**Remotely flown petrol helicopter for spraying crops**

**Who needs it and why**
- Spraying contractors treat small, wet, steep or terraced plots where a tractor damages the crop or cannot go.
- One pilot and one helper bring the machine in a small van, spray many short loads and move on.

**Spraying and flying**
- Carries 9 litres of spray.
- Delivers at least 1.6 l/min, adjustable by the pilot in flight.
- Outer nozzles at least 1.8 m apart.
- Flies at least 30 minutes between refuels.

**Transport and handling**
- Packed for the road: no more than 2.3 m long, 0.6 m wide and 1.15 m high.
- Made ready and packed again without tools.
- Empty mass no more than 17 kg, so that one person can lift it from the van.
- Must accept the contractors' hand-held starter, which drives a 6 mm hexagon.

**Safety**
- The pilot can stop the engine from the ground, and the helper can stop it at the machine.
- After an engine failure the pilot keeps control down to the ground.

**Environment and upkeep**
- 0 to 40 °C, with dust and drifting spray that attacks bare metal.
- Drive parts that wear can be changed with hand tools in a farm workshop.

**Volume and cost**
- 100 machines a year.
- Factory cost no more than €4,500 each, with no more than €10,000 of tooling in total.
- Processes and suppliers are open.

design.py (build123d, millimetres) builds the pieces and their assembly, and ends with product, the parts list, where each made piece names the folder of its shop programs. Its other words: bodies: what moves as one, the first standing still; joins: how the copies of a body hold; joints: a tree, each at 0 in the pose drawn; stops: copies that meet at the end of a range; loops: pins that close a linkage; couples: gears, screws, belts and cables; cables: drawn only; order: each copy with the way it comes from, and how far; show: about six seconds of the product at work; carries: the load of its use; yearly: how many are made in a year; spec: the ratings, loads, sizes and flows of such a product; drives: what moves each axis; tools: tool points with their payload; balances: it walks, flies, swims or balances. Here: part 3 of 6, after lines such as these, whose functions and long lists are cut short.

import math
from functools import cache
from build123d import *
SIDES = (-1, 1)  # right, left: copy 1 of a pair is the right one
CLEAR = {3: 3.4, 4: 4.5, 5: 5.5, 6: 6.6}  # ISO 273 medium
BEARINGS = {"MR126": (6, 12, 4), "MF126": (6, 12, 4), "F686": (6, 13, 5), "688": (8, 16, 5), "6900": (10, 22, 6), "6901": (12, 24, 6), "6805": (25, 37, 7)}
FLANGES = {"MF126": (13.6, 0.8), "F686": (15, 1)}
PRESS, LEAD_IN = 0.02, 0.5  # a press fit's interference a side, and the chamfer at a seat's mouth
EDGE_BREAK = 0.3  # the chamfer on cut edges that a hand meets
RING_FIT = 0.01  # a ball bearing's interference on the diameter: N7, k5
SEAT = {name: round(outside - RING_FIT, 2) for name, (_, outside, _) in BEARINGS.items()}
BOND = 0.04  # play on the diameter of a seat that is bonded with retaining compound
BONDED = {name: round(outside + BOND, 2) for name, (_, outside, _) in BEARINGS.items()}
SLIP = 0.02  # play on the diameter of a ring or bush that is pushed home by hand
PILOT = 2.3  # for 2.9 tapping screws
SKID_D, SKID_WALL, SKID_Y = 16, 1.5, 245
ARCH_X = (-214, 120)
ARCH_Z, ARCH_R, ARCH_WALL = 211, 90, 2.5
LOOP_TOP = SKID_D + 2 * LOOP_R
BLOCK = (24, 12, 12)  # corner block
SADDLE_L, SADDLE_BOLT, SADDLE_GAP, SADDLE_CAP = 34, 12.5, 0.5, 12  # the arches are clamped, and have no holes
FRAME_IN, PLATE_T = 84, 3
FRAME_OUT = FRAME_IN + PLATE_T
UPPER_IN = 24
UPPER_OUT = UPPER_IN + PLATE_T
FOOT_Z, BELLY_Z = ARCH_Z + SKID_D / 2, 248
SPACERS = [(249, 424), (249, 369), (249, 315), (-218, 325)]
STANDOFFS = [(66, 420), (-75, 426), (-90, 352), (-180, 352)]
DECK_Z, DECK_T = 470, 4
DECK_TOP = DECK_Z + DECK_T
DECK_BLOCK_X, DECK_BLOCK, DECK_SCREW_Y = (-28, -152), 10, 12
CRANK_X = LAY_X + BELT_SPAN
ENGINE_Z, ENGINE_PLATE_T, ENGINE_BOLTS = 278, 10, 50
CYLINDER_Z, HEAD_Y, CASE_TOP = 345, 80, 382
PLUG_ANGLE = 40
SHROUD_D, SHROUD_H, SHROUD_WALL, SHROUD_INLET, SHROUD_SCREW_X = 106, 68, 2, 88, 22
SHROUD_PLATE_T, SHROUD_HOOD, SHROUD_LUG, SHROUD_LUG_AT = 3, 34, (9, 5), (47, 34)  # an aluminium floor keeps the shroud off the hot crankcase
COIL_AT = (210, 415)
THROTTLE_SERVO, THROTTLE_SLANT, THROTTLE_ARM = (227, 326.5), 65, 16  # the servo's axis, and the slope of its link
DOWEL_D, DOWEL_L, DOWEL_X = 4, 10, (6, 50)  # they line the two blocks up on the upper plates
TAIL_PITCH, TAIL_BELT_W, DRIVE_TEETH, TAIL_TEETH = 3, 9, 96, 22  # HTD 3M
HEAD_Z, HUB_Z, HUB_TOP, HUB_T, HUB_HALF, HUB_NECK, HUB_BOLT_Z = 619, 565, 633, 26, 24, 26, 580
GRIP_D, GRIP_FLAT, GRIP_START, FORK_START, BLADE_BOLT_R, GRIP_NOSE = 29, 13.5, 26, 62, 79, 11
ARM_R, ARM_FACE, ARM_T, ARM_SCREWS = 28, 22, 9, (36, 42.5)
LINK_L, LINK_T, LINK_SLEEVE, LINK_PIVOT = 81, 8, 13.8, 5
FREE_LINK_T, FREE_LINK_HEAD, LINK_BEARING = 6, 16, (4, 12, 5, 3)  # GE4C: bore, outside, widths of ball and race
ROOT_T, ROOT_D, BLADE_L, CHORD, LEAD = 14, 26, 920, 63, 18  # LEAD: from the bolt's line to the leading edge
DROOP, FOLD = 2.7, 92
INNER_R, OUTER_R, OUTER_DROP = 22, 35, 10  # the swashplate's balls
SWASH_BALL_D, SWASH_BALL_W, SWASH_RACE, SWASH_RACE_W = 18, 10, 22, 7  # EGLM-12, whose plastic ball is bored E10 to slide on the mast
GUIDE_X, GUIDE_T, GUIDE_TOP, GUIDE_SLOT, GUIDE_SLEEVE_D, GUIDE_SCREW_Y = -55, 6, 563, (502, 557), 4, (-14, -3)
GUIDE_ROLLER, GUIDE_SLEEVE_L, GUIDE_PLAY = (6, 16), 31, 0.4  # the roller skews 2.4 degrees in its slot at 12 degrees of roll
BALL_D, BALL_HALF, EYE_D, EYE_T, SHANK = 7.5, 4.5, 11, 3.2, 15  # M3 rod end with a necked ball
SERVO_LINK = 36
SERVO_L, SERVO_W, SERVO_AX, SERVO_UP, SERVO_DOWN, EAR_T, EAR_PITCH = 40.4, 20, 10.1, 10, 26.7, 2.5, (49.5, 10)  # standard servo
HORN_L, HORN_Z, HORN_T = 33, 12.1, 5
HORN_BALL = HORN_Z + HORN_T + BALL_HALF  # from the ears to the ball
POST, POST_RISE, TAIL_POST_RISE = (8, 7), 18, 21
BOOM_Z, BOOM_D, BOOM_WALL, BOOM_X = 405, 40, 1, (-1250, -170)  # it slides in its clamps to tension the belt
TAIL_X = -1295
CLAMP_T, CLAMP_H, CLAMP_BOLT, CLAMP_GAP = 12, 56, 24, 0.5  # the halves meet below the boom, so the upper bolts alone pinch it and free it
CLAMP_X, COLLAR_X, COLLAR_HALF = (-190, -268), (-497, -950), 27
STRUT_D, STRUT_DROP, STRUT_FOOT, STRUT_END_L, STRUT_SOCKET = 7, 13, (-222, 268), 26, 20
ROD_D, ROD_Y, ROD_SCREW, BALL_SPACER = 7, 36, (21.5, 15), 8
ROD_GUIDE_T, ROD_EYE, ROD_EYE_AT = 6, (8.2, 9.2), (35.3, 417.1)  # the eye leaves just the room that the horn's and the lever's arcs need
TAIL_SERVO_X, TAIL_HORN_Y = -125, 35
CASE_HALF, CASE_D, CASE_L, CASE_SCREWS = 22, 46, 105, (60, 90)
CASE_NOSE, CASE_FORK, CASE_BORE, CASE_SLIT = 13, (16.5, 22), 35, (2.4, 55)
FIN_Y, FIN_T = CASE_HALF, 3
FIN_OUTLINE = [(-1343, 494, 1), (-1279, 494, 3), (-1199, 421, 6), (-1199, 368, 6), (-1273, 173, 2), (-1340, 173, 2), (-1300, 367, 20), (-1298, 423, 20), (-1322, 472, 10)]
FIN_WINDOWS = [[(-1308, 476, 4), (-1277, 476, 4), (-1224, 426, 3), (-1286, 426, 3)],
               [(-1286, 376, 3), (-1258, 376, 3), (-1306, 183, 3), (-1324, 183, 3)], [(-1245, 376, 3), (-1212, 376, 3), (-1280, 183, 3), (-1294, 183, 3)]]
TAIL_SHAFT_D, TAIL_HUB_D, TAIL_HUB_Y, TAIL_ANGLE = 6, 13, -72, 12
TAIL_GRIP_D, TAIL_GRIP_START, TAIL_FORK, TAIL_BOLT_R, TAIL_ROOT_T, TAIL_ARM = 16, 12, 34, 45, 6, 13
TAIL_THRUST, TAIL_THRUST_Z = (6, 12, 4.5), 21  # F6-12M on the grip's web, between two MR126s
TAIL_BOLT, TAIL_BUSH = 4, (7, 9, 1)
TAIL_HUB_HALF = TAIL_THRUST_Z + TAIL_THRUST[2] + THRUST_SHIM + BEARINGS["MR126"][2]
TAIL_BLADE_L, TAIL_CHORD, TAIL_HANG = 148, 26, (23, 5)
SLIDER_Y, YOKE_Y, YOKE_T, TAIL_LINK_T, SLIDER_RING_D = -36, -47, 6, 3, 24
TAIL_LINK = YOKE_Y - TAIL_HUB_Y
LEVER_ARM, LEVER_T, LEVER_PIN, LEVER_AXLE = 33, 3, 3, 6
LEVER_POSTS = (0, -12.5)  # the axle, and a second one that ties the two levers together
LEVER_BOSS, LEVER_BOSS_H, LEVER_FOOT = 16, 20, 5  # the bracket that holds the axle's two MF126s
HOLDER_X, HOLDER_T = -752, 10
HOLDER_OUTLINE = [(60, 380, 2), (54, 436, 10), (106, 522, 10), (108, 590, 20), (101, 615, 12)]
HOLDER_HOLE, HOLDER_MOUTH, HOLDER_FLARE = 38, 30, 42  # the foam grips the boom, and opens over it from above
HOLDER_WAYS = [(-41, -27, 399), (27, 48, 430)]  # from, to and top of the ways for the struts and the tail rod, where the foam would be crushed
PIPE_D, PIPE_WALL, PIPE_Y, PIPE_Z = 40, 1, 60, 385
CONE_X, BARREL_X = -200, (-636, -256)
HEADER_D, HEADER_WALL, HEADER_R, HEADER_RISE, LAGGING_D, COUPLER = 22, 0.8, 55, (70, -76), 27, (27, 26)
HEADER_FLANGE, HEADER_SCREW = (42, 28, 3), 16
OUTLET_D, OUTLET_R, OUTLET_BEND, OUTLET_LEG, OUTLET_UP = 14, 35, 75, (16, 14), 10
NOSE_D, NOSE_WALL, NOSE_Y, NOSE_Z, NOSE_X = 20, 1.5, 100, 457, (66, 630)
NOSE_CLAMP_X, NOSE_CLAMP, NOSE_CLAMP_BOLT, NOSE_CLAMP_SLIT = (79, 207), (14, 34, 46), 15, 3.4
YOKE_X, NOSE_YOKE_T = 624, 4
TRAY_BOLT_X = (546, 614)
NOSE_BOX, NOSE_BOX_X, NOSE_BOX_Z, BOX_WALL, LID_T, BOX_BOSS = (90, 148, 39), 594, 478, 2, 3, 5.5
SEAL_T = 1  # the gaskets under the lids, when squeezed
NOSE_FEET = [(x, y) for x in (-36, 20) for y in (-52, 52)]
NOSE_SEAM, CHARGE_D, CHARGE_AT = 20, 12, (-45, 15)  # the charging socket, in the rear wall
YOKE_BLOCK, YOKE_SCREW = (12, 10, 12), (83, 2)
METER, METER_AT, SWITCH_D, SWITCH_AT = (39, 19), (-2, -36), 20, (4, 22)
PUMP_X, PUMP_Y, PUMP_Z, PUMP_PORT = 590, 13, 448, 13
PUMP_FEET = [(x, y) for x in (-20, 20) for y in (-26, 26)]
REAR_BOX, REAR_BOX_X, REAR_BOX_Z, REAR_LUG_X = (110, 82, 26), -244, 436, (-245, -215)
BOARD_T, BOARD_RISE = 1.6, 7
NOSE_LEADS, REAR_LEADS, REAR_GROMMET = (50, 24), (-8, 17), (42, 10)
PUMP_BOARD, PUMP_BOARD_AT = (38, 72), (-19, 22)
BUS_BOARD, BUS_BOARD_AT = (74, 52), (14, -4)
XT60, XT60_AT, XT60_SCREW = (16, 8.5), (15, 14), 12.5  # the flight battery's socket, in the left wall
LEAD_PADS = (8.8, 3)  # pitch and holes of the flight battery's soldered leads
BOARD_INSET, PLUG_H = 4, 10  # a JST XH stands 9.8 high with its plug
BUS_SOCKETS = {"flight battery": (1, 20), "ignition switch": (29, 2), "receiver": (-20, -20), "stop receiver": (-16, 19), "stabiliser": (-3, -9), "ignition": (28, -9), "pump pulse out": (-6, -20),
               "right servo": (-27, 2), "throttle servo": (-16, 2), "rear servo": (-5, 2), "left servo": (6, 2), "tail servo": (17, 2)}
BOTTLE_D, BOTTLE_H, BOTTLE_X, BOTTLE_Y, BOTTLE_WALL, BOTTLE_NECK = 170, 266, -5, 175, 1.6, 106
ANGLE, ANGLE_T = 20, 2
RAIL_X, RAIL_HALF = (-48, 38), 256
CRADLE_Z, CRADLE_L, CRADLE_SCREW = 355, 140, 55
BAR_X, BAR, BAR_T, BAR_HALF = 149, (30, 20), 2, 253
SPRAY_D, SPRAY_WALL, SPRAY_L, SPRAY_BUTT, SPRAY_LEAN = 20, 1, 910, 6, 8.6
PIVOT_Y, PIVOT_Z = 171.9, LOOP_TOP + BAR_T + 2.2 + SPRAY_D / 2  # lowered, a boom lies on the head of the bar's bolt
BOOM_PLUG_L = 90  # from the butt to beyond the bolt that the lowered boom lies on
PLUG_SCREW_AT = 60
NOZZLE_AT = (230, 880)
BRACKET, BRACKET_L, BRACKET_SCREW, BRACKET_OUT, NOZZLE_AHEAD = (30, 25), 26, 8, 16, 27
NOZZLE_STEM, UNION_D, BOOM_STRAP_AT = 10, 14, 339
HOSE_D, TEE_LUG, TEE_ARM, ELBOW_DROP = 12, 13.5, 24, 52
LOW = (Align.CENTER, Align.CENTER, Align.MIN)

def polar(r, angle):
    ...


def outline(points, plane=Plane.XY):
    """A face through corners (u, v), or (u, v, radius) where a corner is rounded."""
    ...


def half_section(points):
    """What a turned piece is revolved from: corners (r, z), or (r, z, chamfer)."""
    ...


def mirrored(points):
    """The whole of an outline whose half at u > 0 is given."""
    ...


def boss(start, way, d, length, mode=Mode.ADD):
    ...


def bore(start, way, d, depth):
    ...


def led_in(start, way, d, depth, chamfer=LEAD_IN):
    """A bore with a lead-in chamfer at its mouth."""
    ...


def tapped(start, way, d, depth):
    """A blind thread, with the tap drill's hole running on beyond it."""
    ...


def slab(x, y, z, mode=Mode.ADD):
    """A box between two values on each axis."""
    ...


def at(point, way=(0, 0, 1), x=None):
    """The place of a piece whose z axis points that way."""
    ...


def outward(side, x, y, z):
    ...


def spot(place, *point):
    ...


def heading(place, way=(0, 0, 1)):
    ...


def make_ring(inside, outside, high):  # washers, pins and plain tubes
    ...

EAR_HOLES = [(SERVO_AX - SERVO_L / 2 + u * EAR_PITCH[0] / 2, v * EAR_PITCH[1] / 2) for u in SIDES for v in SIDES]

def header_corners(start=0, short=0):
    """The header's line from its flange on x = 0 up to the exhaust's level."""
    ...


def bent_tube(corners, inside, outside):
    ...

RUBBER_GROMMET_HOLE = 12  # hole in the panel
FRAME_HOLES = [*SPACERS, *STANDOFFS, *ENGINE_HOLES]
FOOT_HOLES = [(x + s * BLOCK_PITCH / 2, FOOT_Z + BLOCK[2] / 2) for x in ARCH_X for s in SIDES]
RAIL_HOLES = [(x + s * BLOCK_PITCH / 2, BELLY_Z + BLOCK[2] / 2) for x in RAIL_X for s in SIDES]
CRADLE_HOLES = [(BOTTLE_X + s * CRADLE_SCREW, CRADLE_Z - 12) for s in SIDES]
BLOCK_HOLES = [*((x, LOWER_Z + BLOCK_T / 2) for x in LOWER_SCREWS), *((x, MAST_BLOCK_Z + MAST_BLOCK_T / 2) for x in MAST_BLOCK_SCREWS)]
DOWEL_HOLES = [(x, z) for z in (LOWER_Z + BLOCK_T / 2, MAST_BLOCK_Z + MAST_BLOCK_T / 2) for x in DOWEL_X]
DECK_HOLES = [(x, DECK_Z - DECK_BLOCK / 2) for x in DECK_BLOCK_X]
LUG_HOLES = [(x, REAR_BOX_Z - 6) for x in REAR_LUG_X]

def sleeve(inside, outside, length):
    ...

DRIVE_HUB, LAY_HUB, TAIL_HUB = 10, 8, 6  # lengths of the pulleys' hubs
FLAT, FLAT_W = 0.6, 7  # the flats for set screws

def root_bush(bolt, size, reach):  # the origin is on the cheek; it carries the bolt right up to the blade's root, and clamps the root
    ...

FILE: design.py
def make_free_link():  # the left link hangs on a ball, so that the spindle can teeter; x is along the spindle, y up
    r, foot = FREE_LINK_HEAD / 2, SHANK - LINK_L
    with BuildPart() as link:
        extrude(outline(mirrored([(3.5, foot), (3.5, foot + 10, 6), (r + 0.5, r, r - 0.5)]), Plane.XY.rotated((0, 90, 0))), amount=FREE_LINK_T / 2, both=True)
        extrude(outline([(-4.6, -10, 2), (4.6, -10, 2), (0, foot + 6, 1.25)], Plane.XY.rotated((0, 90, 0))), amount=FREE_LINK_T, both=True, mode=Mode.SUBTRACT)
        led_in((FREE_LINK_T / 2, 0, 0), (-1, 0, 0), LINK_BEARING[1] - RING_FIT, (FREE_LINK_T + LINK_BEARING[3]) / 2)
        bore((FREE_LINK_T / 2, 0, 0), (-1, 0, 0), LINK_BEARING[1] - 1.5, FREE_LINK_T)
        tapped((0, foot, 0), (0, 1, 0), 3, 8)
    return link.part


def make_link_spacer():  # from the free link's ball to the pitch arm
    start = LINK_BEARING[2] / 2
    with BuildPart() as post:
        revolve(half_section([(2.05, start), (3.1, start), (3.1, start + 2), (4.5, start + 6), (4.5, ARM_FACE, 0.3), (2.05, ARM_FACE)]), Axis.Z)
    return post.part


def make_swash_inner():  # the origin is the centre of the ball
    rim, seat, journal, race = INNER_R - BALL_HALF, 3.5 - OUTER_DROP, (BEARINGS["6805"][0] - BOND) / 2, (SWASH_RACE + BOND) / 2
    with BuildPart() as ring:
        revolve(half_section([(10.4, seat - 7), (journal, seat - 7, 0.4), (journal, seat), (14.2, seat), (14.2, -4), (rim, -4, 0.5), (rim, 4, 0.8), (race, 4, 0.5), (race, -SWASH_RACE_W / 2), (10.4, -SWASH_RACE_W / 2)]), Axis.Z)
        bore((-rim, 0, 0), (1, 0, 0), 3, 2 * rim)
    return ring.part


SWASH_ARMS = (-60, 60, 180)


def make_swash_outer():  # the origin is in the plane of its three balls
    reach = OUTER_R - BALL_HALF
    with BuildPart() as ring:
        with BuildSketch(Plane.XY.offset(-5)) as star:
            Circle(21.5)
            for a in SWASH_ARMS:
                add(Rot(0, 0, a) * outline([(18, -8), (reach, -3.5), (reach, 3.5), (18, 8)]))
            fillet([v for v in star.vertices() if abs(math.hypot(v.X, v.Y) - 21.5) < 0.01 and abs(v.Y) > 0.01], 5.5)
        extrude(amount=8.5)
        led_in((0, 0, 3.5), (0, 0, -1), BONDED["6805"], BEARINGS["6805"][2])
        Hole(17)
        for a in SWASH_ARMS:
            tapped((*polar(reach, a), 0), (*polar(-1, a), 0), 3, 7)
    return ring.part


def make_guide_sleeve():  # bolted on with the rear ball; it carries the roller that runs in the guide
    return make_ring(GUIDE_SLEEVE_D - 0.8, GUIDE_SLEEVE_D, GUIDE_SLEEVE_L)


def make_guide_roller():
    return sleeve(GUIDE_SLEEVE_D + 0.1, *GUIDE_ROLLER)


def make_swash_guide():  # its x is the machine's y, its y the height over the deck
    top, (low, high) = GUIDE_TOP - DECK_TOP, (z - DECK_TOP for z in GUIDE_SLOT)
    with BuildPart() as guide:
        with BuildSketch():
            add(outline([(-19, 0), (2, 0), (2, low - 2, 5.5), (7, low + 4, 5), (7, top, 6.5), (-7, top, 6.5), (-7, low + 6, 12), (-19, 12, 4)]))
            with Locations((0, (low + high) / 2)):
                SlotOverall(high - low, GUIDE_ROLLER[0] + GUIDE_PLAY, rotation=90, mode=Mode.SUBTRACT)
        extrude(amount=GUIDE_T / 2, both=True)
        for y in GUIDE_SCREW_Y:
            tapped((y, 0, 0), (0, 1, 0), 3, 9)
    return guide.part


# ---------------------------------------------------------------- tail

def make_tail_boom():  # z runs forward from its rear end; x points right
    with BuildPart() as boom:
        Cylinder(BOOM_D / 2, BOOM_X[1] - BOOM_X[0], align=LOW)
        Hole(BOOM_D / 2 - BOOM_WALL)
        for x in CASE_SCREWS:
            bore((-BOOM_D / 2, 0, TAIL_X + x - BOOM_X[0]), (1, 0, 0), 3.1, BOOM_D)
    return boom.part


def clamp_half(width):  # x outward, y up, z along the boom
    with BuildPart() as half:
        extrude(outline([(0, -CLAMP_H / 2), (width, -CLAMP_H / 2), (width, CLAMP_H / 2), (CLAMP_GAP, CLAMP_H / 2), (CLAMP_GAP, 0), (0, 0)]), amount=CLAMP_T / 2, both=True)
        Hole(BOOM_D / 2)
        for s in SIDES:
            bore((0, s * CLAMP_BOLT, 0), (1, 0, 0), CLEAR[3], width)
    return half.part


def make_boom_clamp():  # squeezed between the upper plates
    return clamp_half(UPPER_IN)


def make_boom_collar():
    with BuildPart() as half:
        add(clamp_half(COLLAR_HALF))
        with Locations(ROD_SCREW):
            Hole(1.5)
        tapped((COLLAR_HALF, -STRUT_DROP, 0), (-1, 0, 0), 3, 6.5)
    return half.part


def make_rod_guide():  # the rod is passed through it before its ends are bonded on
    eye = (ROD_EYE_AT[0], ROD_EYE_AT[1] - BOOM_Z)
    with BuildPart() as guide:
        with BuildSketch():
            add(outline([(ROD_SCREW[0] - 3.5, 11, 2), (eye[0] - 7, eye[1] - 8.5, 5), (eye[0] + 8, eye[1] - 8.5, 7), (eye[0] + 8, eye[1] + 8.5, 7), (ROD_SCREW[0] - 3.5, 19.5, 2)]))
            with Locations(eye):
                SlotOverall(ROD_EYE[1], ROD_EYE[0], rotation=90, mode=Mode.SUBTRACT)
        extrude(amount=ROD_GUIDE_T)
        with Locations(ROD_SCREW):
            Hole(CLEAR[3] / 2)
    return guide.part


def make_strut():
    return make_ring(STRUT_D - 2, STRUT_D, round(STRUT_SPAN - 2 * (SHANK + STRUT_END_L - STRUT_SOCKET) - 1))


def rod_fitting(d):  # bonded on a tube of that size; its M3 stud takes a rod end
    with BuildPart() as end:
        revolve(half_section([(0, -7), (1.5, -7, 0.35), (1.5, 0), (d / 2 + 1.5, 0, 1), (d / 2 + 1.5, STRUT_END_L, 0.4), (0, STRUT_END_L)]), Axis.Z)
        bore((0, 0, STRUT_END_L), (0, 0, -1), d + 0.1, STRUT_SOCKET)
    return end.part


def make_strut_end():
    return rod_fitting(STRUT_D)


def make_tail_rod():
    return make_ring(ROD_D - 2, ROD_D, round(ROD_SPAN - 2 * (SHANK + STRUT_END_L - STRUT_SOCKET) - 1))


def make_tail_rod_end():
    return rod_fitting(ROD_D)


CASE_OUTLINE = mirrored([(CASE_D / 2 + 1, CASE_FORK[1] + 6), (CASE_NOSE - 3, -CASE_NOSE, 9)])[::-1]
CASE_FORK_OUTLINE = mirrored([(CASE_FORK[0], -CASE_NOSE - 5), (CASE_FORK[0], CASE_FORK[1], 5.5)])
CASE_SLIT_OUTLINE = mirrored([(CASE_SLIT[0] / 2, CASE_L + 3), (CASE_SLIT[0] / 2, CASE_L - CASE_SLIT[1], 1.18)])


def case_barrel():
    socket, floor = BOOM_X[0] - TAIL_X, CASE_FORK[1] - 5
    with BuildPart() as turned:
        revolve(half_section([(0, -CASE_NOSE), (CASE_D / 2, -CASE_NOSE, 0.5), (CASE_D / 2, CASE_L, 1), ((BOOM_D + BOND) / 2, CASE_L, 0.8), ((BOOM_D + BOND) / 2, socket), (CASE_BORE / 2, socket), (CASE_BORE / 2, floor),
                              (0, floor)]), Axis.Z)
    return turned.part


def make_tail_case():  # a slit socket and an open fork; the origin is the middle of the tail shaft, z runs forward and x points right
    with BuildPart() as case:
        add(case_barrel())
        extrude(outline([*CASE_OUTLINE, (CASE_D, CASE_L + 1), (-CASE_D, CASE_L + 1)], Plane.YZ), amount=CASE_HALF, both=True, mode=Mode.INTERSECT)
        extrude(outline(CASE_FORK_OUTLINE, Plane.XZ), amount=CASE_D, both=True, mode=Mode.SUBTRACT)
        extrude(outline(CASE_SLIT_OUTLINE, Plane.XZ), amount=CASE_D, dir=(0, 1, 0), mode=Mode.SUBTRACT)
        bore((-CASE_HALF, 0, 0), (1, 0, 0), SEAT["F686"], 2 * CASE_HALF)  # the bearings go in from inside, up to their flanges
        for z in CASE_SCREWS:  # these bolts pass between the belt's two runs, pinch the socket, and hold fin and lever bracket
            bore((-CASE_HALF, 0, z), (1, 0, 0), CLEAR[3], 2 * CASE_HALF)
    return case.part


def make_lever_bracket():  # the origin is the middle of the lever's axle
    r, case, end = LEVER_BOSS / 2, -SLIDER_Y - CASE_HALF, CASE_SCREWS[1] - LEVER_ARM + 6
    with BuildPart() as bracket:
        extrude(outline([(-r, -r, r - 0.1), (r, -r, r - 0.1), (r, case - LEVER_FOOT, 4.5), (end, case - LEVER_FOOT), (end, case), (-r, case)]), amount=LEVER_BOSS_H / 2, both=True)
        for s in SIDES:
            led_in((0, 0, s * LEVER_BOSS_H / 2), (0, 0, -s), SEAT["MF126"], LEVER_BOSS_H, 0.3)
        for x in CASE_SCREWS:
            bore((x - LEVER_ARM, case, 0), (0, -1, 0), CLEAR[3], LEVER_FOOT)
    return bracket.part


def make_fin():
    with BuildPart() as fin:
        extrude(outline(FIN_OUTLINE), amount=FIN_T)
        for window in FIN_WINDOWS:
            extrude(outline(window), amount=FIN_T, mode=Mode.SUBTRACT)
        with Locations(*[(TAIL_X + x, BOOM_Z) for x in CASE_SCREWS]):
            Hole(CLEAR[3] / 2)
    return fin.part


TAIL_SCREW_Y, TAIL_SHAFT_END, SLIDER_PLAY = TAIL_BELT_W / 2 + 1.5 + TAIL_HUB / 2, 7 - TAIL_HUB_Y, 0.05
TAIL_BEARING_Y = CASE_FORK[0] - FLANGES["F686"][1]


def make_tail_shaft():  # z runs to the right from the middle of the case; both flats face -y; with the pulley's set screw loose it draws out, and frees the belt
    r, start = TAIL_SHAFT_D / 2, 1 - CASE_HALF
    with BuildPart() as shaft:
        revolve(half_section([(0, start), (r, start, 0.4), (r, TAIL_SHAFT_END, 0.4), (0, TAIL_SHAFT_END)]), Axis.Z)
        for z in (-TAIL_SCREW_Y, -TAIL_HUB_Y):
            slab((-3, 3), (-4, FLAT - TAIL_SHAFT_D / 2), (z - FLAT_W / 2, z + FLAT_W / 2), Mode.SUBTRACT)
    return shaft.part


def make_tail_spacer():  # between the pulley and the right bearing
    return sleeve(6.1, 8.2, TAIL_BEARING_Y - TAIL_BELT_W / 2 - 1.5)


def make_tail_hub():  # z runs along the blades, x along the shaft; each grip's washer is clamped on the end of a journal
    journal, nose = (BEARINGS["MR126"][0] - RING_FIT) / 2, TAIL_GRIP_START - 1
    half = [(TAIL_HUB_D / 2, nose, 1.5), (4, nose), (4, TAIL_GRIP_START), (journal, TAIL_GRIP_START), (journal, TAIL_HUB_HALF, 0.3), (0, TAIL_HUB_HALF)]
    with BuildPart() as hub:
        revolve(half_section([(r, -z, *edge) for r, z, *edge in half[::-1]] + half), Axis.Z)
        bore((-TAIL_HUB_D, 0, 0), (1, 0, 0), TAIL_SHAFT_D, 2 * TAIL_HUB_D)
        bore((0, 0, 0), (0, 1, 0), 4, TAIL_HUB_D)
        for s in SIDES:
            tapped((0, 0, s * TAIL_HUB_HALF), (0, 0, -s), 4, 8.5)
    return hub.part


TAIL_GRIP_FORK = mirrored([(TAIL_ROOT_T / 2, TAIL_BOLT_R + 11), (TAIL_ROOT_T / 2, TAIL_FORK, 2.8)])
TAIL_GRIP_BORE = BEARINGS["MR126"][1] + SLIP

def make_tail_grip():  # z runs outward, y toward the leading edge, x along the shaft
    half, end = TAIL_GRIP_D / 2, TAIL_BOLT_R + 7.5
    with BuildPart() as grip:
        corners = [(-half, TAIL_GRIP_START), (TAIL_ARM + 3.5, TAIL_GRIP_START), (TAIL_ARM + 3.5, TAIL_GRIP_START + 5, 1), (half, TAIL_GRIP_START + 7, 3.2), (half - 1, end, 5.5), (1 - half, end, 5.5)]
        extrude(outline(corners, Plane.YZ), amount=half, both=True)
        extrude(outline(TAIL_GRIP_FORK, Plane.XZ), amount=TAIL_GRIP_D, both=True, mode=Mode.SUBTRACT)
        led_in((0, 0, TAIL_GRIP_START), (0, 0, 1), SEAT["MR126"], BEARINGS["MR126"][2], 0.3)
        bore((0, 0, TAIL_GRIP_START), (0, 0, 1), 10.5, BEARINGS["MR126"][2] + 1)
        bore((0, 0, 0), (0, 0, 1), 7, end)
        bore((0, 0, TAIL_THRUST_Z), (0, 0, 1), TAIL_GRIP_BORE, end)
        bore((0, 0, TAIL_HUB_HALF + 1), (0, 0, 1), 12.3, end)  # a relieved mouth
        bore((0, TAIL_ARM, 0), (0, 0, 1), 3, end)
        bore((-half, 0, TAIL_BOLT_R), (1, 0, 0), TAIL_BUSH[0], TAIL_GRIP_D)
    return grip.part


def make_tail_bush():
    return root_bush(TAIL_BOLT, TAIL_BUSH, (TAIL_GRIP_D - TAIL_ROOT_T) / 2)


def make_slider():  # z runs to the right from the middle of its bearing
    end, journal, neck = SLIDER_Y - YOKE_Y + YOKE_T / 2, 4 - RING_FIT / 2, 4 - BOND / 2  # the yoke is bonded on the neck
    hole = (TAIL_SHAFT_D + SLIDER_PLAY) / 2
    with BuildPart() as slider:
        revolve(half_section([(hole, -4), (5.2, -4), (5.2, -2.5), (journal, -2.5), (journal, 2.3), (neck, 2.5), (neck, end, 0.3), (hole, end)]), Axis.Z)
    return slider.part


YOKE_FACE = TAIL_GRIP_START - TAIL_LINK_T - 0.2


def make_pitch_yoke():  # z along the shaft, x along the blades; its boss clamps the slider's inner ring
    with BuildPart() as yoke:
        corners = [(YOKE_FACE, TAIL_ARM + 3.5), (2, TAIL_ARM + 3.5), (2, 8, 3.2), (-6.5, 5, 3), (-YOKE_FACE, 3.5 - TAIL_ARM)]
        extrude(outline(corners + [(-x, -y, *r) for x, y, *r in corners]), amount=YOKE_T / 2, both=True)
        boss((0, 0, 0), (0, 0, -1), 10.4, SLIDER_Y - YOKE_Y - 2.5)
        Hole(4)
        for s in SIDES:
            bore((s * YOKE_FACE, s * TAIL_ARM, 0), (-s, 0, 0), 3, YOKE_FACE - 2)
    return yoke.part


def make_tail_link():
    with BuildPart() as link:
        with BuildSketch():
            SlotCenterToCenter(TAIL_LINK, 7.5)
            with Locations((-TAIL_LINK / 2, 0), (TAIL_LINK / 2, 0)):
                Circle(2, mode=Mode.SUBTRACT)
        extrude(amount=TAIL_LINK_T)
    return link.part


def make_slider_ring():
    with BuildPart() as ring:
        revolve(half_section([(7, -3.5), (SLIDER_RING_D / 2, -3.5, 0.5), (SLIDER_RING_D / 2, 3.5, 0.5), (BONDED["688"] / 2, 3.5, 0.4), (BONDED["688"] / 2, -2.5), (7, -2.5)]), Axis.Z)
        bore((0, -SLIDER_RING_D / 2, 0), (0, 1, 0), LEVER_PIN - PRESS, SLIDER_RING_D)
    return ring.part


LEVER_SPACER = LEVER_BOSS_H - 2 * (BEARINGS["MF126"][2] - FLANGES["MF126"][1])
LEVER_Z = 1.5 * LEVER_SPACER + BEARINGS["MF126"][2]


def lever(reach, *holes):  # a bell crank about the origin: a slot for the ring's pin aft, an arm to the left
    with BuildPart() as crank:
        with BuildSketch():
            add(outline([(-LEVER_ARM - 6, -4.5, 4), (5.5, -5.5, 5), (3.8, reach + 4, 3.5), (-3.8, reach + 4, 3.5), (-5.5, 5.5, 6), (-LEVER_ARM - 6, 4.5, 4)]))
            with Locations((-LEVER_ARM, 0)):
                SlotCenterToCenter(2.5, LEVER_PIN + 0.05, mode=Mode.SUBTRACT)
            with Locations(*[(x, 0) for x in LEVER_POSTS], *holes):
                Circle(1.55, mode=Mode.SUBTRACT)
        extrude(amount=LEVER_T)
    return crank.part


def make_upper_lever():
    return lever(ROD_Y - SLIDER_Y, (0, ROD_Y - SLIDER_Y))


def make_lower_lever():
    return lever(-SLIDER_Y)


def make_lever_axle():
    with BuildPart() as axle:
        revolve(half_section([(0, -LEVER_Z), (LEVER_AXLE / 2, -LEVER_Z, 0.3), (LEVER_AXLE / 2, LEVER_Z, 0.3), (0, LEVER_Z)]), Axis.Z)
        for s in SIDES:
            tapped((0, 0, s * LEVER_Z), (0, 0, -s), 3, 7)
    return axle.part


def make_lever_spacer():  # between the inner rings, and from each to its lever
    return sleeve(6.1, 8.2, LEVER_SPACER)


def make_blade_holder():  # its x is the machine's y, its y the height; it is pushed down over the boom
    foot, throat = HOLDER_OUTLINE[0][1], BOOM_Z - math.sqrt(HOLDER_HOLE**2 - HOLDER_MOUTH**2) / 2 - 2
    with BuildPart() as holder:
        with BuildSketch():
            add(outline(mirrored(HOLDER_OUTLINE)))
            with Locations((0, BOOM_Z)):
                Circle(HOLDER_HOLE / 2, mode=Mode.SUBTRACT)
            add(outline(mirrored([(HOLDER_FLARE / 2, foot), (HOLDER_MOUTH / 2, throat), (HOLDER_MOUTH / 2, BOOM_Z)])), mode=Mode.SUBTRACT)
            for left, right, top in HOLDER_WAYS:
                add(outline([(left, foot), (right, foot), (right, top, 6), (left, top, 6)]), mode=Mode.SUBTRACT)
            with Locations(*HOLDER_SLOTS):
                SlotOverall(CHORD + 5, 9, mode=Mode.SUBTRACT)
        extrude(amount=HOLDER_T)
    return holder.part


# ---------------------------------------------------------------- exhausts

def make_header():  # it stands in its flange, and is welded to it
    return bent_tube(header_corners(), HEADER_D - 2 * HEADER_WALL, HEADER_D)


def make_header_flange():  # it lies on the exhaust port, on a film of exhaust paste
    length, width, thick = HEADER_FLANGE
    with BuildPart() as flange:
        with BuildSketch():
            SlotOverall(length, width)
        extrude(amount=thick)
        Hole(HEADER_D / 2 + 0.05)
        with Locations((-HEADER_SCREW, 0), (HEADER_SCREW, 0)):
            Hole(CLEAR[4] / 2)
    return flange.part


def make_pipe_cone():  # z runs aft from the header
    length, r = CONE_X - BARREL_X[1], PIPE_D / 2
    with BuildPart() as cone:
        revolve(half_section([(HEADER_D / 2 - 1.5, 0), (HEADER_D / 2, 0), (HEADER_D / 2, 16), (r, length - 4), (r, length), (r - 1.5, length), (r - 1.5, length - 3.5), (HEADER_D / 2 - 1.5, 16.5)]), Axis.Z)
    return cone.part


def make_pipe_barrel():
    return make_ring(PIPE_D - 2 * PIPE_WALL, PIPE_D, BARREL_X[1] - BARREL_X[0])


def make_pipe_cap():
    with BuildPart() as cap:
        revolve(half_section([(PIPE_D / 2 - 1.5, 0), (PIPE_D / 2, 0), (PIPE_D / 2, 6, 1), (0, 6), (0, 4), (PIPE_D / 2 - 1.5, 4)]), Axis.Z)
        with Locations((OUTLET_UP, 0)):
            Hole(OUTLET_D / 2 + 0.05)
    return cap.part


def make_pipe_outlet():  # starts along z and bends toward x
    with BuildPart() as outlet:
        with BuildLine(Plane.XZ) as path:
            first = Line((0, 0), (0, OUTLET_LEG[0]))
            bend = JernArc(first @ 1, first % 1, OUTLET_R, -OUTLET_BEND)
            Line(bend @ 1, bend @ 1 + (bend % 1) * OUTLET_LEG[1])
        with BuildSketch():
            Circle(OUTLET_D / 2)
            Circle(OUTLET_D / 2 - 1.5, mode=Mode.SUBTRACT)
        sweep(path=path.wire())
    return outlet.part


# ---------------------------------------------------------------- nose carrier and boxes

def make_nose_clamp():  # x outward from the side plate, y up; the lower bolt pinches the slit
    thick, wide, high = NOSE_CLAMP
    tube = NOSE_Y - FRAME_OUT
    with BuildPart() as clamp:
        with BuildSketch(Plane.YZ):
            RectangleRounded(high, thick, thick / 2 - 0.5)
        extrude(amount=wide)
        with Locations((tube, 0)):
            Hole(NOSE_D / 2)
        slab((tube - NOSE_CLAMP_SLIT / 2, tube + NOSE_CLAMP_SLIT / 2), (-high, 0), (-thick, thick), Mode.SUBTRACT)
        for s in SIDES:
            bore((0, s * NOSE_CLAMP_BOLT, 0), (1, 0, 0), CLEAR[4], wide)
            bore((wide, s * NOSE_CLAMP_BOLT, 0), (-1, 0, 0), 7.5, 8)
    return clamp.part


def make_nose_tube():  # z runs forward, x is up
    with BuildPart() as tube:
        Cylinder(NOSE_D / 2, NOSE_X[1] - NOSE_X[0], align=LOW)
        Hole(NOSE_D / 2 - NOSE_WALL)
        chamfer(tube.edges().filter_by(GeomType.CIRCLE), EDGE_BREAK)
        for x in TRAY_BOLT_X:
            bore((-NOSE_D / 2, 0, x - NOSE_X[0]), (1, 0, 0), CLEAR[3], NOSE_D)
    return tube.part


YOKE_BLOCKS = [(YOKE_X - YOKE_BLOCK[0] / 2 - 2, s * YOKE_SCREW[0]) for s in SIDES]


def make_yoke_block():  # joins yoke and tray; the origin is on its top, under the tray's screw
    long, wide, high = YOKE_BLOCK
    face = YOKE_X - YOKE_BLOCKS[0][0]
    with BuildPart() as block:
        slab((face - long, face), (-wide / 2, wide / 2), (-high, 0))
        bore((face, 0, YOKE_SCREW[1] - NOSE_D / 2), (-1, 0, 0), 3, long)
        bore((0, 0, 0), (0, 0, -1), 3, high)
    return block.part


def make_nose_tray():  # the origin is under the middle of the box
    rear, front = (x - NOSE_BOX_X for x in TRAY_BOLT_X)
    with BuildPart() as tray:
        half = [(rear - 6, NOSE_Y + 6, 4), (rear + 6, NOSE_Y + 6, 4), (rear + 6, 62, 5), (front - 6, 62, 5), (front - 6, NOSE_Y + 6, 4), (YOKE_X - NOSE_BOX_X, NOSE_Y + 6)]
        extrude(outline([(x, -y, *r) for x, y, *r in half] + half[::-1]), amount=PLATE_T)
        with Locations(*[(x, s * NOSE_Y) for x in (rear, front) for s in SIDES], *NOSE_FEET, *[(x - NOSE_BOX_X, y) for x, y in YOKE_BLOCKS], *[(PUMP_X - NOSE_BOX_X + x, PUMP_Y + y) for x, y in PUMP_FEET]):
            Hole(CLEAR[3] / 2)
    return tray.part


def make_nose_yoke():  # its x is the machine's y, its y the height over the tubes
    with BuildPart() as yoke:
        with BuildSketch():
            add(outline(mirrored([(NOSE_Y + 14, -20, 3), (NOSE_Y + 14, 16, 3)])))
            with Locations((-NOSE_Y, 0), (NOSE_Y, 0)):
                Circle(NOSE_D / 2 + 0.05, mode=Mode.SUBTRACT)
            with Locations((PUMP_Y - PUMP_PORT, PUMP_Z - NOSE_Z), (PUMP_Y + PUMP_PORT, PUMP_Z - NOSE_Z)):
                Circle(UNION_D / 2 + 1, mode=Mode.SUBTRACT)
            with Locations((-60, -3), (60, -3)):
                SlotOverall(36, 14, mode=Mode.SUBTRACT)
            with Locations(*[(s * YOKE_SCREW[0], YOKE_SCREW[1]) for s in SIDES]):
                Circle(CLEAR[3] / 2, mode=Mode.SUBTRACT)
        extrude(amount=NOSE_YOKE_T)
    return yoke.part


def lid_screws(size):
    return [(u * (size[0] / 2 - BOX_BOSS), v * (size[1] / 2 - BOX_BOSS)) for u in SIDES for v in SIDES]


def board_screws(size, centre=(0, 0)):
    return [(centre[0] + u * (size[0] / 2 - BOARD_INSET), centre[1] + v * (size[1] / 2 - BOARD_INSET)) for u in SIDES for v in SIDES]


def enclosure(size, board, board_at):
    with BuildPart() as box:
        with BuildSketch():
            RectangleRounded(size[0], size[1], 3)
        extrude(amount=size[2])
        chamfer(box.edges().group_by(Axis.Z)[0], 1)
        with BuildSketch(Plane.XY.offset(BOX_WALL)):
            RectangleRounded(size[0] - 2 * BOX_WALL, size[1] - 2 * BOX_WALL, 1.5)
            with Locations(*lid_screws(size)):
                RectangleRounded(9, 9, 3, mode=Mode.SUBTRACT)
        extrude(amount=size[2], mode=Mode.SUBTRACT)
        for x, y in lid_screws(size):
            bore((x, y, size[2]), (0, 0, -1), PILOT, 10)
        for x, y in board_screws(board, board_at):
            boss((x, y, BOX_WALL), (0, 0, 1), 6.5, BOARD_RISE)
            bore((x, y, BOX_WALL + BOARD_RISE), (0, 0, -1), PILOT, BOARD_RISE + 1.2)
    return box.part


def lid(size):
    with BuildPart() as cover:
        with BuildSketch():
            RectangleRounded(size[0], size[1], 3)
        extrude(amount=LID_T)
        fillet(cover.edges().group_by(Axis.Z)[-1], 1.5)
        with Locations(*[(x, y, LID_T) for x, y in lid_screws(size)]):
            CounterBoreHole(1.6, 3, 1.4)
    return cover.part


def make_nose_box():
    feet = NOSE_BOX_Z - NOSE_Z - NOSE_D / 2 - PLATE_T
    with BuildPart() as box:
        add(enclosure(NOSE_BOX, PUMP_BOARD, PUMP_BOARD_AT))
        for x, y in NOSE_FEET:
            boss((x, y, 0), (0, 0, -1), 9, feet)
            bore((x, y, -feet), (0, 0, 1), PILOT, feet)
        bore((SWITCH_AT[0], -NOSE_BOX[1] / 2, SWITCH_AT[1]), (0, 1, 0), SWITCH_D, BOX_WALL)
        bore((-NOSE_BOX[0] / 2, *NOSE_LEADS), (1, 0, 0), RUBBER_GROMMET_HOLE, BOX_WALL)
        bore((-NOSE_BOX[0] / 2, *CHARGE_AT), (1, 0, 0), CHARGE_D + 0.3, BOX_WALL)
        slab((NOSE_BOX[0] / 2 - 0.5, NOSE_BOX[0]), (3 - NOSE_BOX[1] / 2, NOSE_BOX[1] / 2 - 3), (NOSE_SEAM - 0.5, NOSE_SEAM + 0.5), Mode.SUBTRACT)  # the seam along its front
        for s in SIDES:  # and round each end panel
            with BuildSketch(Plane.XZ.offset(s * NOSE_BOX[1] / 2)):
                with Locations((0, NOSE_BOX[2] / 2)):
                    RectangleRounded(NOSE_BOX[0] - 6, NOSE_BOX[2] - 3, 2)
                    RectangleRounded(NOSE_BOX[0] - 8, NOSE_BOX[2] - 5, 1, mode=Mode.SUBTRACT)
            extrude(amount=-0.5 * s, mode=Mode.SUBTRACT)
    return box.part


def make_nose_lid():
    with BuildPart() as cover:
        add(lid(NOSE_BOX))
        with Locations((*METER_AT, LID_T)):
            Box(METER[0] + 3.4, METER[1] + 3.4, 1.6, mode=Mode.SUBTRACT)
            Box(*METER, 2 * LID_T, mode=Mode.SUBTRACT)
    return cover.part


def make_rear_box():
    with BuildPart() as box:
        add(enclosure(REAR_BOX, BUS_BOARD, BUS_BOARD_AT))
        for x, z in LUG_HOLES:
            for s in SIDES:  # lugs between the upper plates
                slab((x - REAR_BOX_X - 5, x - REAR_BOX_X + 5), (s * 15, s * UPPER_IN), (-11, 0.5))
                bore((x - REAR_BOX_X, s * UPPER_IN, z - REAR_BOX_Z), (0, -s, 0), PILOT, 9)
        with BuildSketch(Plane.YZ.offset(REAR_BOX[0] / 2)):  # leads
            with Locations(REAR_LEADS):
                SlotOverall(*REAR_GROMMET)
        extrude(amount=-BOX_WALL, mode=Mode.SUBTRACT)
        bore((-REAR_BOX[0] / 2, 16, 14), (1, 0, 0), SWITCH_D, BOX_WALL)  # ignition switch
        with BuildSketch(Plane.XZ.offset(-REAR_BOX[1] / 2)):
            with Locations(XT60_AT):
                Rectangle(XT60[0] + 0.5, XT60[1] + 0.5)
                with Locations((-XT60_SCREW, 0), (XT60_SCREW, 0)):
                    Circle(CLEAR[3] / 2)
        extrude(amount=BOX_WALL, mode=Mode.SUBTRACT)
    return box.part


def make_rear_lid():
    return lid(REAR_BOX)


def make_lid_seal(size):  # it covers the box's rim and screw bosses
    with BuildPart() as seal:
        with BuildSketch():
            RectangleRounded(size[0], size[1], 3)
            RectangleRounded(size[0] - 2 * BOX_WALL, size[1] - 2 * BOX_WALL, 1.5, mode=Mode.SUBTRACT)
            with Locations(*lid_screws(size)):
                RectangleRounded(9, 9, 3)
                Circle(CLEAR[3] / 2, mode=Mode.SUBTRACT)
        extrude(amount=SEAL_T)
    return seal.part


def circuit_board(size):
    with BuildPart() as board:
        Box(*size, BOARD_T, align=LOW)
        with Locations(*board_screws(size)):
            Hole(1.6)
    return board.part


def make_pump_board():
    return circuit_board(PUMP_BOARD)


def make_bus_board():
    x, y = BUS_SOCKETS["flight battery"]
    with BuildPart() as board:
        add(circuit_board(BUS_BOARD))
        with Locations(*[(x + s * LEAD_PADS[0] / 2, y) for s in SIDES]):
            Hole(LEAD_PADS[1] / 2)
    return board.part


# ---------------------------------------------------------------- spray system

def angle_section(width, high):
    """The corner is the origin; the legs run along +u and +v."""
    return [(0, 0), (width, 0), (width, ANGLE_T), (ANGLE_T, ANGLE_T), (ANGLE_T, high), (0, high)]


RAIL_TEE_Y = -60


def make_bottle_rail():  # z along the rail; the leg on x carries the bottles, the leg on y hangs down
    with BuildPart() as rail:
        extrude(outline(angle_section(ANGLE, ANGLE)), amount=RAIL_HALF, both=True)
        for s in SIDES:
            bore((ANGLE / 2, 0, s * (FRAME_IN - BLOCK[1] / 2)), (0, 1, 0), CLEAR[4], ANGLE_T)
        bore((0, 13, -RAIL_TEE_Y), (1, 0, 0), CLEAR[3], ANGLE_T)
    return rail.part


def make_bottle_cradle():  # z along the side plate; the leg on x is hollowed for the bottle
    with BuildPart() as cradle:
        extrude(outline(angle_section(ANGLE, ANGLE)), amount=CRADLE_L / 2, both=True)
        bore((BOTTLE_Y - FRAME_OUT, 0, 0), (0, 1, 0), BOTTLE_D, ANGLE_T)
        for s in SIDES:
            bore((0, CRADLE_Z - CRADLE_HOLES[0][1], s * CRADLE_SCREW), (1, 0, 0), CLEAR[3], ANGLE_T)
    return cradle.part


SPRAY_TEE_Y, SPRAY_TEE_Z = -24, 15.5


def make_spray_bar():  # a channel along y, open upward
    wide, high = BAR
    with BuildPart() as bar:
        extrude(outline(mirrored([(wide / 2, 0), (wide / 2, high), (wide / 2 - BAR_T, high), (wide / 2 - BAR_T, BAR_T)]), Plane.XZ), amount=BAR_HALF, both=True)
        for s in SIDES:
            bore((0, s * SKID_Y, 0), (0, 0, 1), CLEAR[4], BAR_T)
            bore((-wide / 2, s * PIVOT_Y, PIVOT_Z - LOOP_TOP), (1, 0, 0), 4.1, wide)
            bore((-wide / 2, s * (PIVOT_Y + 42), 8), (1, 0, 0), 4.1, wide)  # spare hole
        bore((wide / 2, SPRAY_TEE_Y, SPRAY_TEE_Z), (-1, 0, 0), CLEAR[3], BAR_T)
    return bar.part


def make_spray_boom():  # z runs out from the pivot, which lies along x
    with BuildPart() as boom:
        boss((0, 0, -SPRAY_BUTT), (0, 0, 1), SPRAY_D, SPRAY_L + SPRAY_BUTT)
        Hole(SPRAY_D / 2 - SPRAY_WALL)
        chamfer(boom.edges().filter_by(GeomType.CIRCLE), EDGE_BREAK)
        bore((-SPRAY_D / 2, 0, 0), (1, 0, 0), 4.1, SPRAY_D)
        bore((0, 0, PLUG_SCREW_AT), (1, 0, 0), 3, SPRAY_D)
        for z in NOZZLE_AT:
            for s in SIDES:
                bore((-SPRAY_D / 2, 0, z + s * BRACKET_SCREW), (1, 0, 0), CLEAR[3], SPRAY_D)
    return boom.part


def make_boom_plug():  # lets the pivot bolt clamp on solid material
    with BuildPart() as plug:
        r = SPRAY_D / 2 - SPRAY_WALL - 0.15
        revolve(half_section([(0, -SPRAY_BUTT), (r, -SPRAY_BUTT, 0.5), (r, BOOM_PLUG_L - SPRAY_BUTT, 1), (0, BOOM_PLUG_L - SPRAY_BUTT)]), Axis.Z)
        bore((-SPRAY_D / 2, 0, 0), (1, 0, 0), 4.1, SPRAY_D)
        bore((-SPRAY_D / 2, 0, PLUG_SCREW_AT), (1, 0, 0), PILOT, SPRAY_D)
    return plug.part


def make_nozzle_bracket():  # the leg on y lies on the boom, the leg on x carries the nozzle
    with BuildPart() as bracket:
        extrude(outline(angle_section(*BRACKET)), amount=BRACKET_L / 2, both=True)
        bore((NOZZLE_AHEAD - SPRAY_D / 2, 0, 0), (0, 1, 0), NOZZLE_STEM + 0.5, ANGLE_T)
        for s in SIDES:
            bore((0, BRACKET_OUT, s * BRACKET_SCREW), (1, 0, 0), CLEAR[3], ANGLE_T)
    return bracket.part


# ---------------------------------------------------------------- where the copies stand

X, Y, Z = Vector(1, 0, 0), Vector(0, 1, 0), Vector(0, 0, 1)


def side_view(y, z=0):
    """For a piece drawn in the side view; its thickness runs to the right from y."""
    return at((0, y, z), -Y, X)


def front_view(x, y=0, z=0, side=1):
    """For a piece whose x points to that side and whose y is up."""
    return at((x, y, z), X * side, Y * side)


def both_sides(holes, y, way=1):
    return [at((x, s * y, z), Y * s * way) for s in SIDES for x, z in holes]


def upward(points, z, way=1):
    return [at((x, y, z), Z * way) for x, y in points]


def link_ends(a, b):
    """The two rod ends of a link between two balls."""
    def end(ball, toward):
        along = (toward - ball.position).normalized()
        return at(ball.position, heading(ball) - along * heading(ball).dot(along), along)
    return [end(a, b.position), end(b, a.position)]


def along(end, distance):
    """A place on a link's line, with z pointing along it."""
    return end * at((distance, 0, 0), X)


def crank_pin(pivot, arm, ball, link):
    """The direction of an arm about y, pointing forward, whose end meets a link that hangs from a ball."""
    d = math.hypot(ball.X - pivot.X, ball.Z - pivot.Z)
    angle = math.atan2(ball.Z - pivot.Z, ball.X - pivot.X) - math.acos((arm**2 + d**2 - link**2) / (2 * arm * d))
    return Vector(math.cos(angle), 0, math.sin(angle))


HEAD = Pos(0, 0, HEAD_Z)
GRIPS = [HEAD * Rot(0, -DROOP, 0) * at((0, 0, 0), Y * s, X * s) for s in SIDES]
BLADES = [grip * at((0, 0, BLADE_BOLT_R), -Y, Z) * Rot(0, 0, s * FOLD) for s, grip in zip(SIDES, GRIPS)]
SWASH_TILT = math.degrees(math.asin(polar(ARM_R, DROOP)[1] / INNER_R))
SWASH_Z = HEAD_Z - math.sqrt(LINK_L**2 - (polar(ARM_R, DROOP)[0] - polar(INNER_R, SWASH_TILT)[0]) ** 2)
SWASH = Pos(0, 0, SWASH_Z) * Rot(0, -SWASH_TILT, 0)
INNER_BALLS = [SWASH * at((s * INNER_R, 0, 0), X * s) for s in SIDES]
OUTER_BALLS = [SWASH * Rot(0, 0, a) * at((OUTER_R, 0, -OUTER_DROP), X) for a in SWASH_ARMS]
IN_GUIDE = OUTER_BALLS[2] * Pos(0, 0, (GUIDE_X - OUTER_BALLS[2].position.X) / heading(OUTER_BALLS[2]).X)
ARM_PINS = [grip * Pos(ARM_R, 0, 0) for grip in GRIPS]
PITCH_LINKS = [at(pin.position, (Y * s).cross(pin.position - ball.position), Y * s) for s, pin, ball in zip(SIDES, ARM_PINS, INNER_BALLS)]
PITCH_ENDS = [link_ends(ball, pin)[0] for pin, ball in zip(ARM_PINS, INNER_BALLS)]
BUSHES = [blade * at((0, 0, s * GRIP_FLAT), Z * s) for blade in BLADES for s in SIDES]
HOLDER_SLOTS = [(p.Y, p.Z) for p in (spot(blade, HOLDER_T / 2 - HOLDER_X, CHORD / 2 - LEAD, 0) for blade in BLADES)]

# Servos: right, left and rear swash, tail, throttle
SERVO_NAMES = ("right servo", "left servo", "rear servo", "tail servo", "throttle servo")
THROTTLE_LINK_WAY, THROTTLE_ARM_WAY = (Vector(polar(1, a)[0], 0, polar(1, a)[1]) for a in (THROTTLE_SLANT, THROTTLE_SLANT + 90))
SERVOS = [at((polar(OUTER_R, a)[0] - HORN_L, polar(OUTER_R, a)[1] + s * HORN_BALL, DECK_TOP + POST_RISE), Y * -s, X) for a, s in zip(SWASH_ARMS, (-1, 1, 1))]
SERVOS += [at((TAIL_SERVO_X, TAIL_HORN_Y + HORN_BALL, DECK_Z - TAIL_POST_RISE), -Y, X), at((THROTTLE_SERVO[0], FRAME_IN, THROTTLE_SERVO[1]), -Y, Z)]
HORN_WAYS = [crank_pin(servo.position, HORN_L, ball.position, SERVO_LINK) for servo, ball in zip(SERVOS, OUTER_BALLS)] + [-Z, THROTTLE_ARM_WAY]
HORNS = [at(servo.position, heading(servo), way) for servo, way in zip(SERVOS, HORN_WAYS)]
HORN_BALLS = [horn * Pos(HORN_L, 0, HORN_BALL) for horn in HORNS]
POSTS = [at(spot(servo, u, 0, EAR_T + POST[1] / 2) - Z * rise, Z * rise) for servo, rise in zip(SERVOS, [POST_RISE] * 3 + [-TAIL_POST_RISE]) for u, v in EAR_HOLES[::2]]
CARB_AXIS = Vector(THROTTLE_SERVO[0], 0, THROTTLE_SERVO[1]) - THROTTLE_LINK_WAY * SERVO_LINK + THROTTLE_ARM_WAY * (HORN_L - THROTTLE_ARM)
CARB = (CARB_AXIS.X, CARB_AXIS.Z)
THROTTLE = at(CARB_AXIS, Y, THROTTLE_ARM_WAY)
THROTTLE_BALL = THROTTLE * Pos(THROTTLE_ARM, 0, FRAME_IN - HORN_BALL)
LINK_ENDS = [end for a, b in zip([*HORN_BALLS[:3], HORN_BALLS[4]], [*OUTER_BALLS, THROTTLE_BALL]) for end in link_ends(a, b)]

# Tail
TAIL = at((TAIL_X, 0, BOOM_Z), -Y, (polar(1, TAIL_ANGLE)[0], 0, polar(1, TAIL_ANGLE)[1]))
TAIL_SIDES = [TAIL * Rot(0, 0, a) for a in (0, 180)]
TAIL_GRIPS = [side * at((0, 0, -TAIL_HUB_Y), X, -Z) for side in TAIL_SIDES]
TAIL_BLADES = [at(spot(grip, 0, 0, TAIL_BOLT_R), Y, (polar(1, a)[1], 0, -polar(1, a)[0])) for grip, a in zip(TAIL_GRIPS, TAIL_HANG)]
TAIL_LINKS = [side * at((YOKE_FACE + 0.1, TAIL_ARM, TAIL_LINK / 2 - YOKE_Y), X, Z) for side in TAIL_SIDES]
TAIL_BUSHES = [blade * at((0, 0, s * TAIL_GRIP_D / 2), Z * s) for blade in TAIL_BLADES for s in SIDES]
SLIDER = at((TAIL_X, SLIDER_Y, BOOM_Z), -Y, X)
LEVER = Pos(TAIL_X + LEVER_ARM, SLIDER_Y, BOOM_Z)
LEVER_BALL = LEVER * at((0, ROD_Y - SLIDER_Y, LEVER_Z - BALL_SPACER - BALL_HALF), -Z)
ROD_ENDS = link_ends(HORN_BALLS[3], LEVER_BALL)
ROD_SPAN = (HORN_BALLS[3].position - LEVER_BALL.position).length
STRUT_BALLS = [ball for s in SIDES for ball in (outward(s, COLLAR_X[1], COLLAR_HALF + BALL_HALF, BOOM_Z - STRUT_DROP), outward(s, STRUT_FOOT[0], FRAME_OUT + BALL_HALF, STRUT_FOOT[1]))]
STRUT_ENDS = link_ends(*STRUT_BALLS[:2]) + link_ends(*STRUT_BALLS[2:])
STRUT_SPAN = (STRUT_BALLS[0].position - STRUT_BALLS[1].position).length
TUBE_START = SHANK + STRUT_END_L - STRUT_SOCKET + 0.5

# Engine, exhausts, nose and spray booms
ENGINE = Pos(CRANK_X, 0, 0)
PLUGS = [at((CRANK_X + 5, s * HEAD_Y, CYLINDER_Z), (polar(1, PLUG_ANGLE)[1], s * polar(1, PLUG_ANGLE)[0], 0), -Z) for s in SIDES]
PIPES = [at((0, s * PIPE_Y, PIPE_Z), -X, Z) for s in SIDES]
HANGER_X = (CLAMP_X[1], COLLAR_X[0])
NOSE = Pos(NOSE_BOX_X, 0, NOSE_BOX_Z)
REAR = Pos(REAR_BOX_X, 0, REAR_BOX_Z)
TRAY_Z = NOSE_Z + NOSE_D / 2
SADDLES = [Pos(x, s * (FRAME_OUT + BLOCK[1] / 2), ARCH_Z) for s in SIDES for x in ARCH_X]
POWER = REAR * at((XT60_AT[0], REAR_BOX[1] / 2, XT60_AT[1]), Y)
CHARGE = NOSE * at((-NOSE_BOX[0] / 2, *CHARGE_AT), -X)
BOTTLES = [Pos(BOTTLE_X, s * BOTTLE_Y, BELLY_Z) * Rot(0, 0, 90 + 90 * s) for s in SIDES]
ELBOWS = [bottle * Rot(0, 0, a) for bottle, a in zip(BOTTLES, (-50, 25))]
TEES = [Pos(RAIL_X[1] + ANGLE / 2, RAIL_TEE_Y, BELLY_Z - 13 - TEE_LUG), Pos(BAR_X + BAR[0] / 2, SPRAY_TEE_Y, LOOP_TOP + SPRAY_TEE_Z + TEE_LUG) * Rot(180, 0, 0)]
BOOMS = [Pos(BAR_X, s * PIVOT_Y, PIVOT_Z) * Rot(s * SPRAY_LEAN, 0, 0) for s in SIDES]
STATIONS = [(s, boom * Pos(0, 0, z)) for s, boom in zip(SIDES, BOOMS) for z in NOZZLE_AT]
NOZZLES = [place * at((NOZZLE_AHEAD, s * BRACKET_OUT, 0), Y * s, X * -s) for s, place in STATIONS]

PLACES = {
    # landing gear and frame
    "Skid": [side_view(s * SKID_Y, SKID_D / 2) for s in SIDES],
    "Arch": [front_view(x, 0, SKID_D / 2) for x in ARCH_X],
    "Corner block": [Pos(x, s * (FRAME_IN - BLOCK[1] / 2), BELLY_Z) for s in SIDES for x in RAIL_X],
    "Arch saddle": SADDLES,
    "Saddle cap": [saddle * Rot(180, 0, 0) for saddle in SADDLES],
    "Block screw": both_sides(FOOT_HOLES, FRAME_IN, -1) + both_sides(RAIL_HOLES, FRAME_OUT),
    "Arch bolt": [saddle * at((s * SADDLE_BOLT, 0, -SADDLE_CAP), -Z) for saddle in SADDLES for s in SIDES],
    "Side plate": [side_view(-FRAME_IN), side_view(FRAME_OUT)],
    "Frame spacer": [at((x, -FRAME_IN, z), Y) for x, z in SPACERS],
    "Frame screw": both_sides(FRAME_HOLES, FRAME_OUT),
    "Upper plate": [side_view(-UPPER_IN), side_view(UPPER_OUT)],
    "Stand-off": both_sides(STANDOFFS, UPPER_OUT),
    "Stand-off screw": both_sides(STANDOFFS, UPPER_IN, -1),
    "Upper plate screw": both_sides(BLOCK_HOLES, UPPER_OUT),
    "Block dowel": both_sides(DOWEL_HOLES, UPPER_OUT - DOWEL_L),
    "Deck block": [Pos(x, 0, DECK_Z - DECK_BLOCK) for x in DECK_BLOCK_X],

    "Deck block screw": both_sides(DECK_HOLES, UPPER_OUT),
    "Deck": [Pos(0, 0, DECK_Z)],
    "Deck screw": upward([(x, s * DECK_SCREW_Y) for x in DECK_BLOCK_X for s in SIDES], DECK_TOP),
    # engine and clutch
    "Engine plate": [ENGINE * Pos(0, 0, ENGINE_Z - ENGINE_PLATE_T)],
    "Engine": [ENGINE * Pos(0, 0, ENGINE_Z)],
    "Crankshaft": [ENGINE * Pos(0, 0, ENGINE_Z)],
    "Throttle lever": [THROTTLE],
    "Engine bolt": upward([(CRANK_X + u * ENGINE_BOLTS / 2, v * ENGINE_BOLTS / 2) for u in SIDES for v in SIDES], ENGINE_Z - ENGINE_PLATE_T, -1),
    "Plug cap": PLUGS,
    "Ignition coil": [at((COIL_AT[0], s * FRAME_OUT, COIL_AT[1]), Y * s, X * s) for s in SIDES],
    "Coil bolt": both_sides([COIL_AT], FRAME_OUT + 2),
    "Coil nut": both_sides([COIL_AT], FRAME_IN, -1),
    "Ignition unit": [at((62, -FRAME_IN, 281), Y)],
    "Fan shroud": [ENGINE * Pos(0, 0, CASE_TOP)],
    "Shroud plate": [ENGINE * Pos(0, 0, CASE_TOP)],
    "Shroud plate screw": upward([(CRANK_X + s * SHROUD_SCREW_X, 0) for s in SIDES], CASE_TOP + SHROUD_PLATE_T),
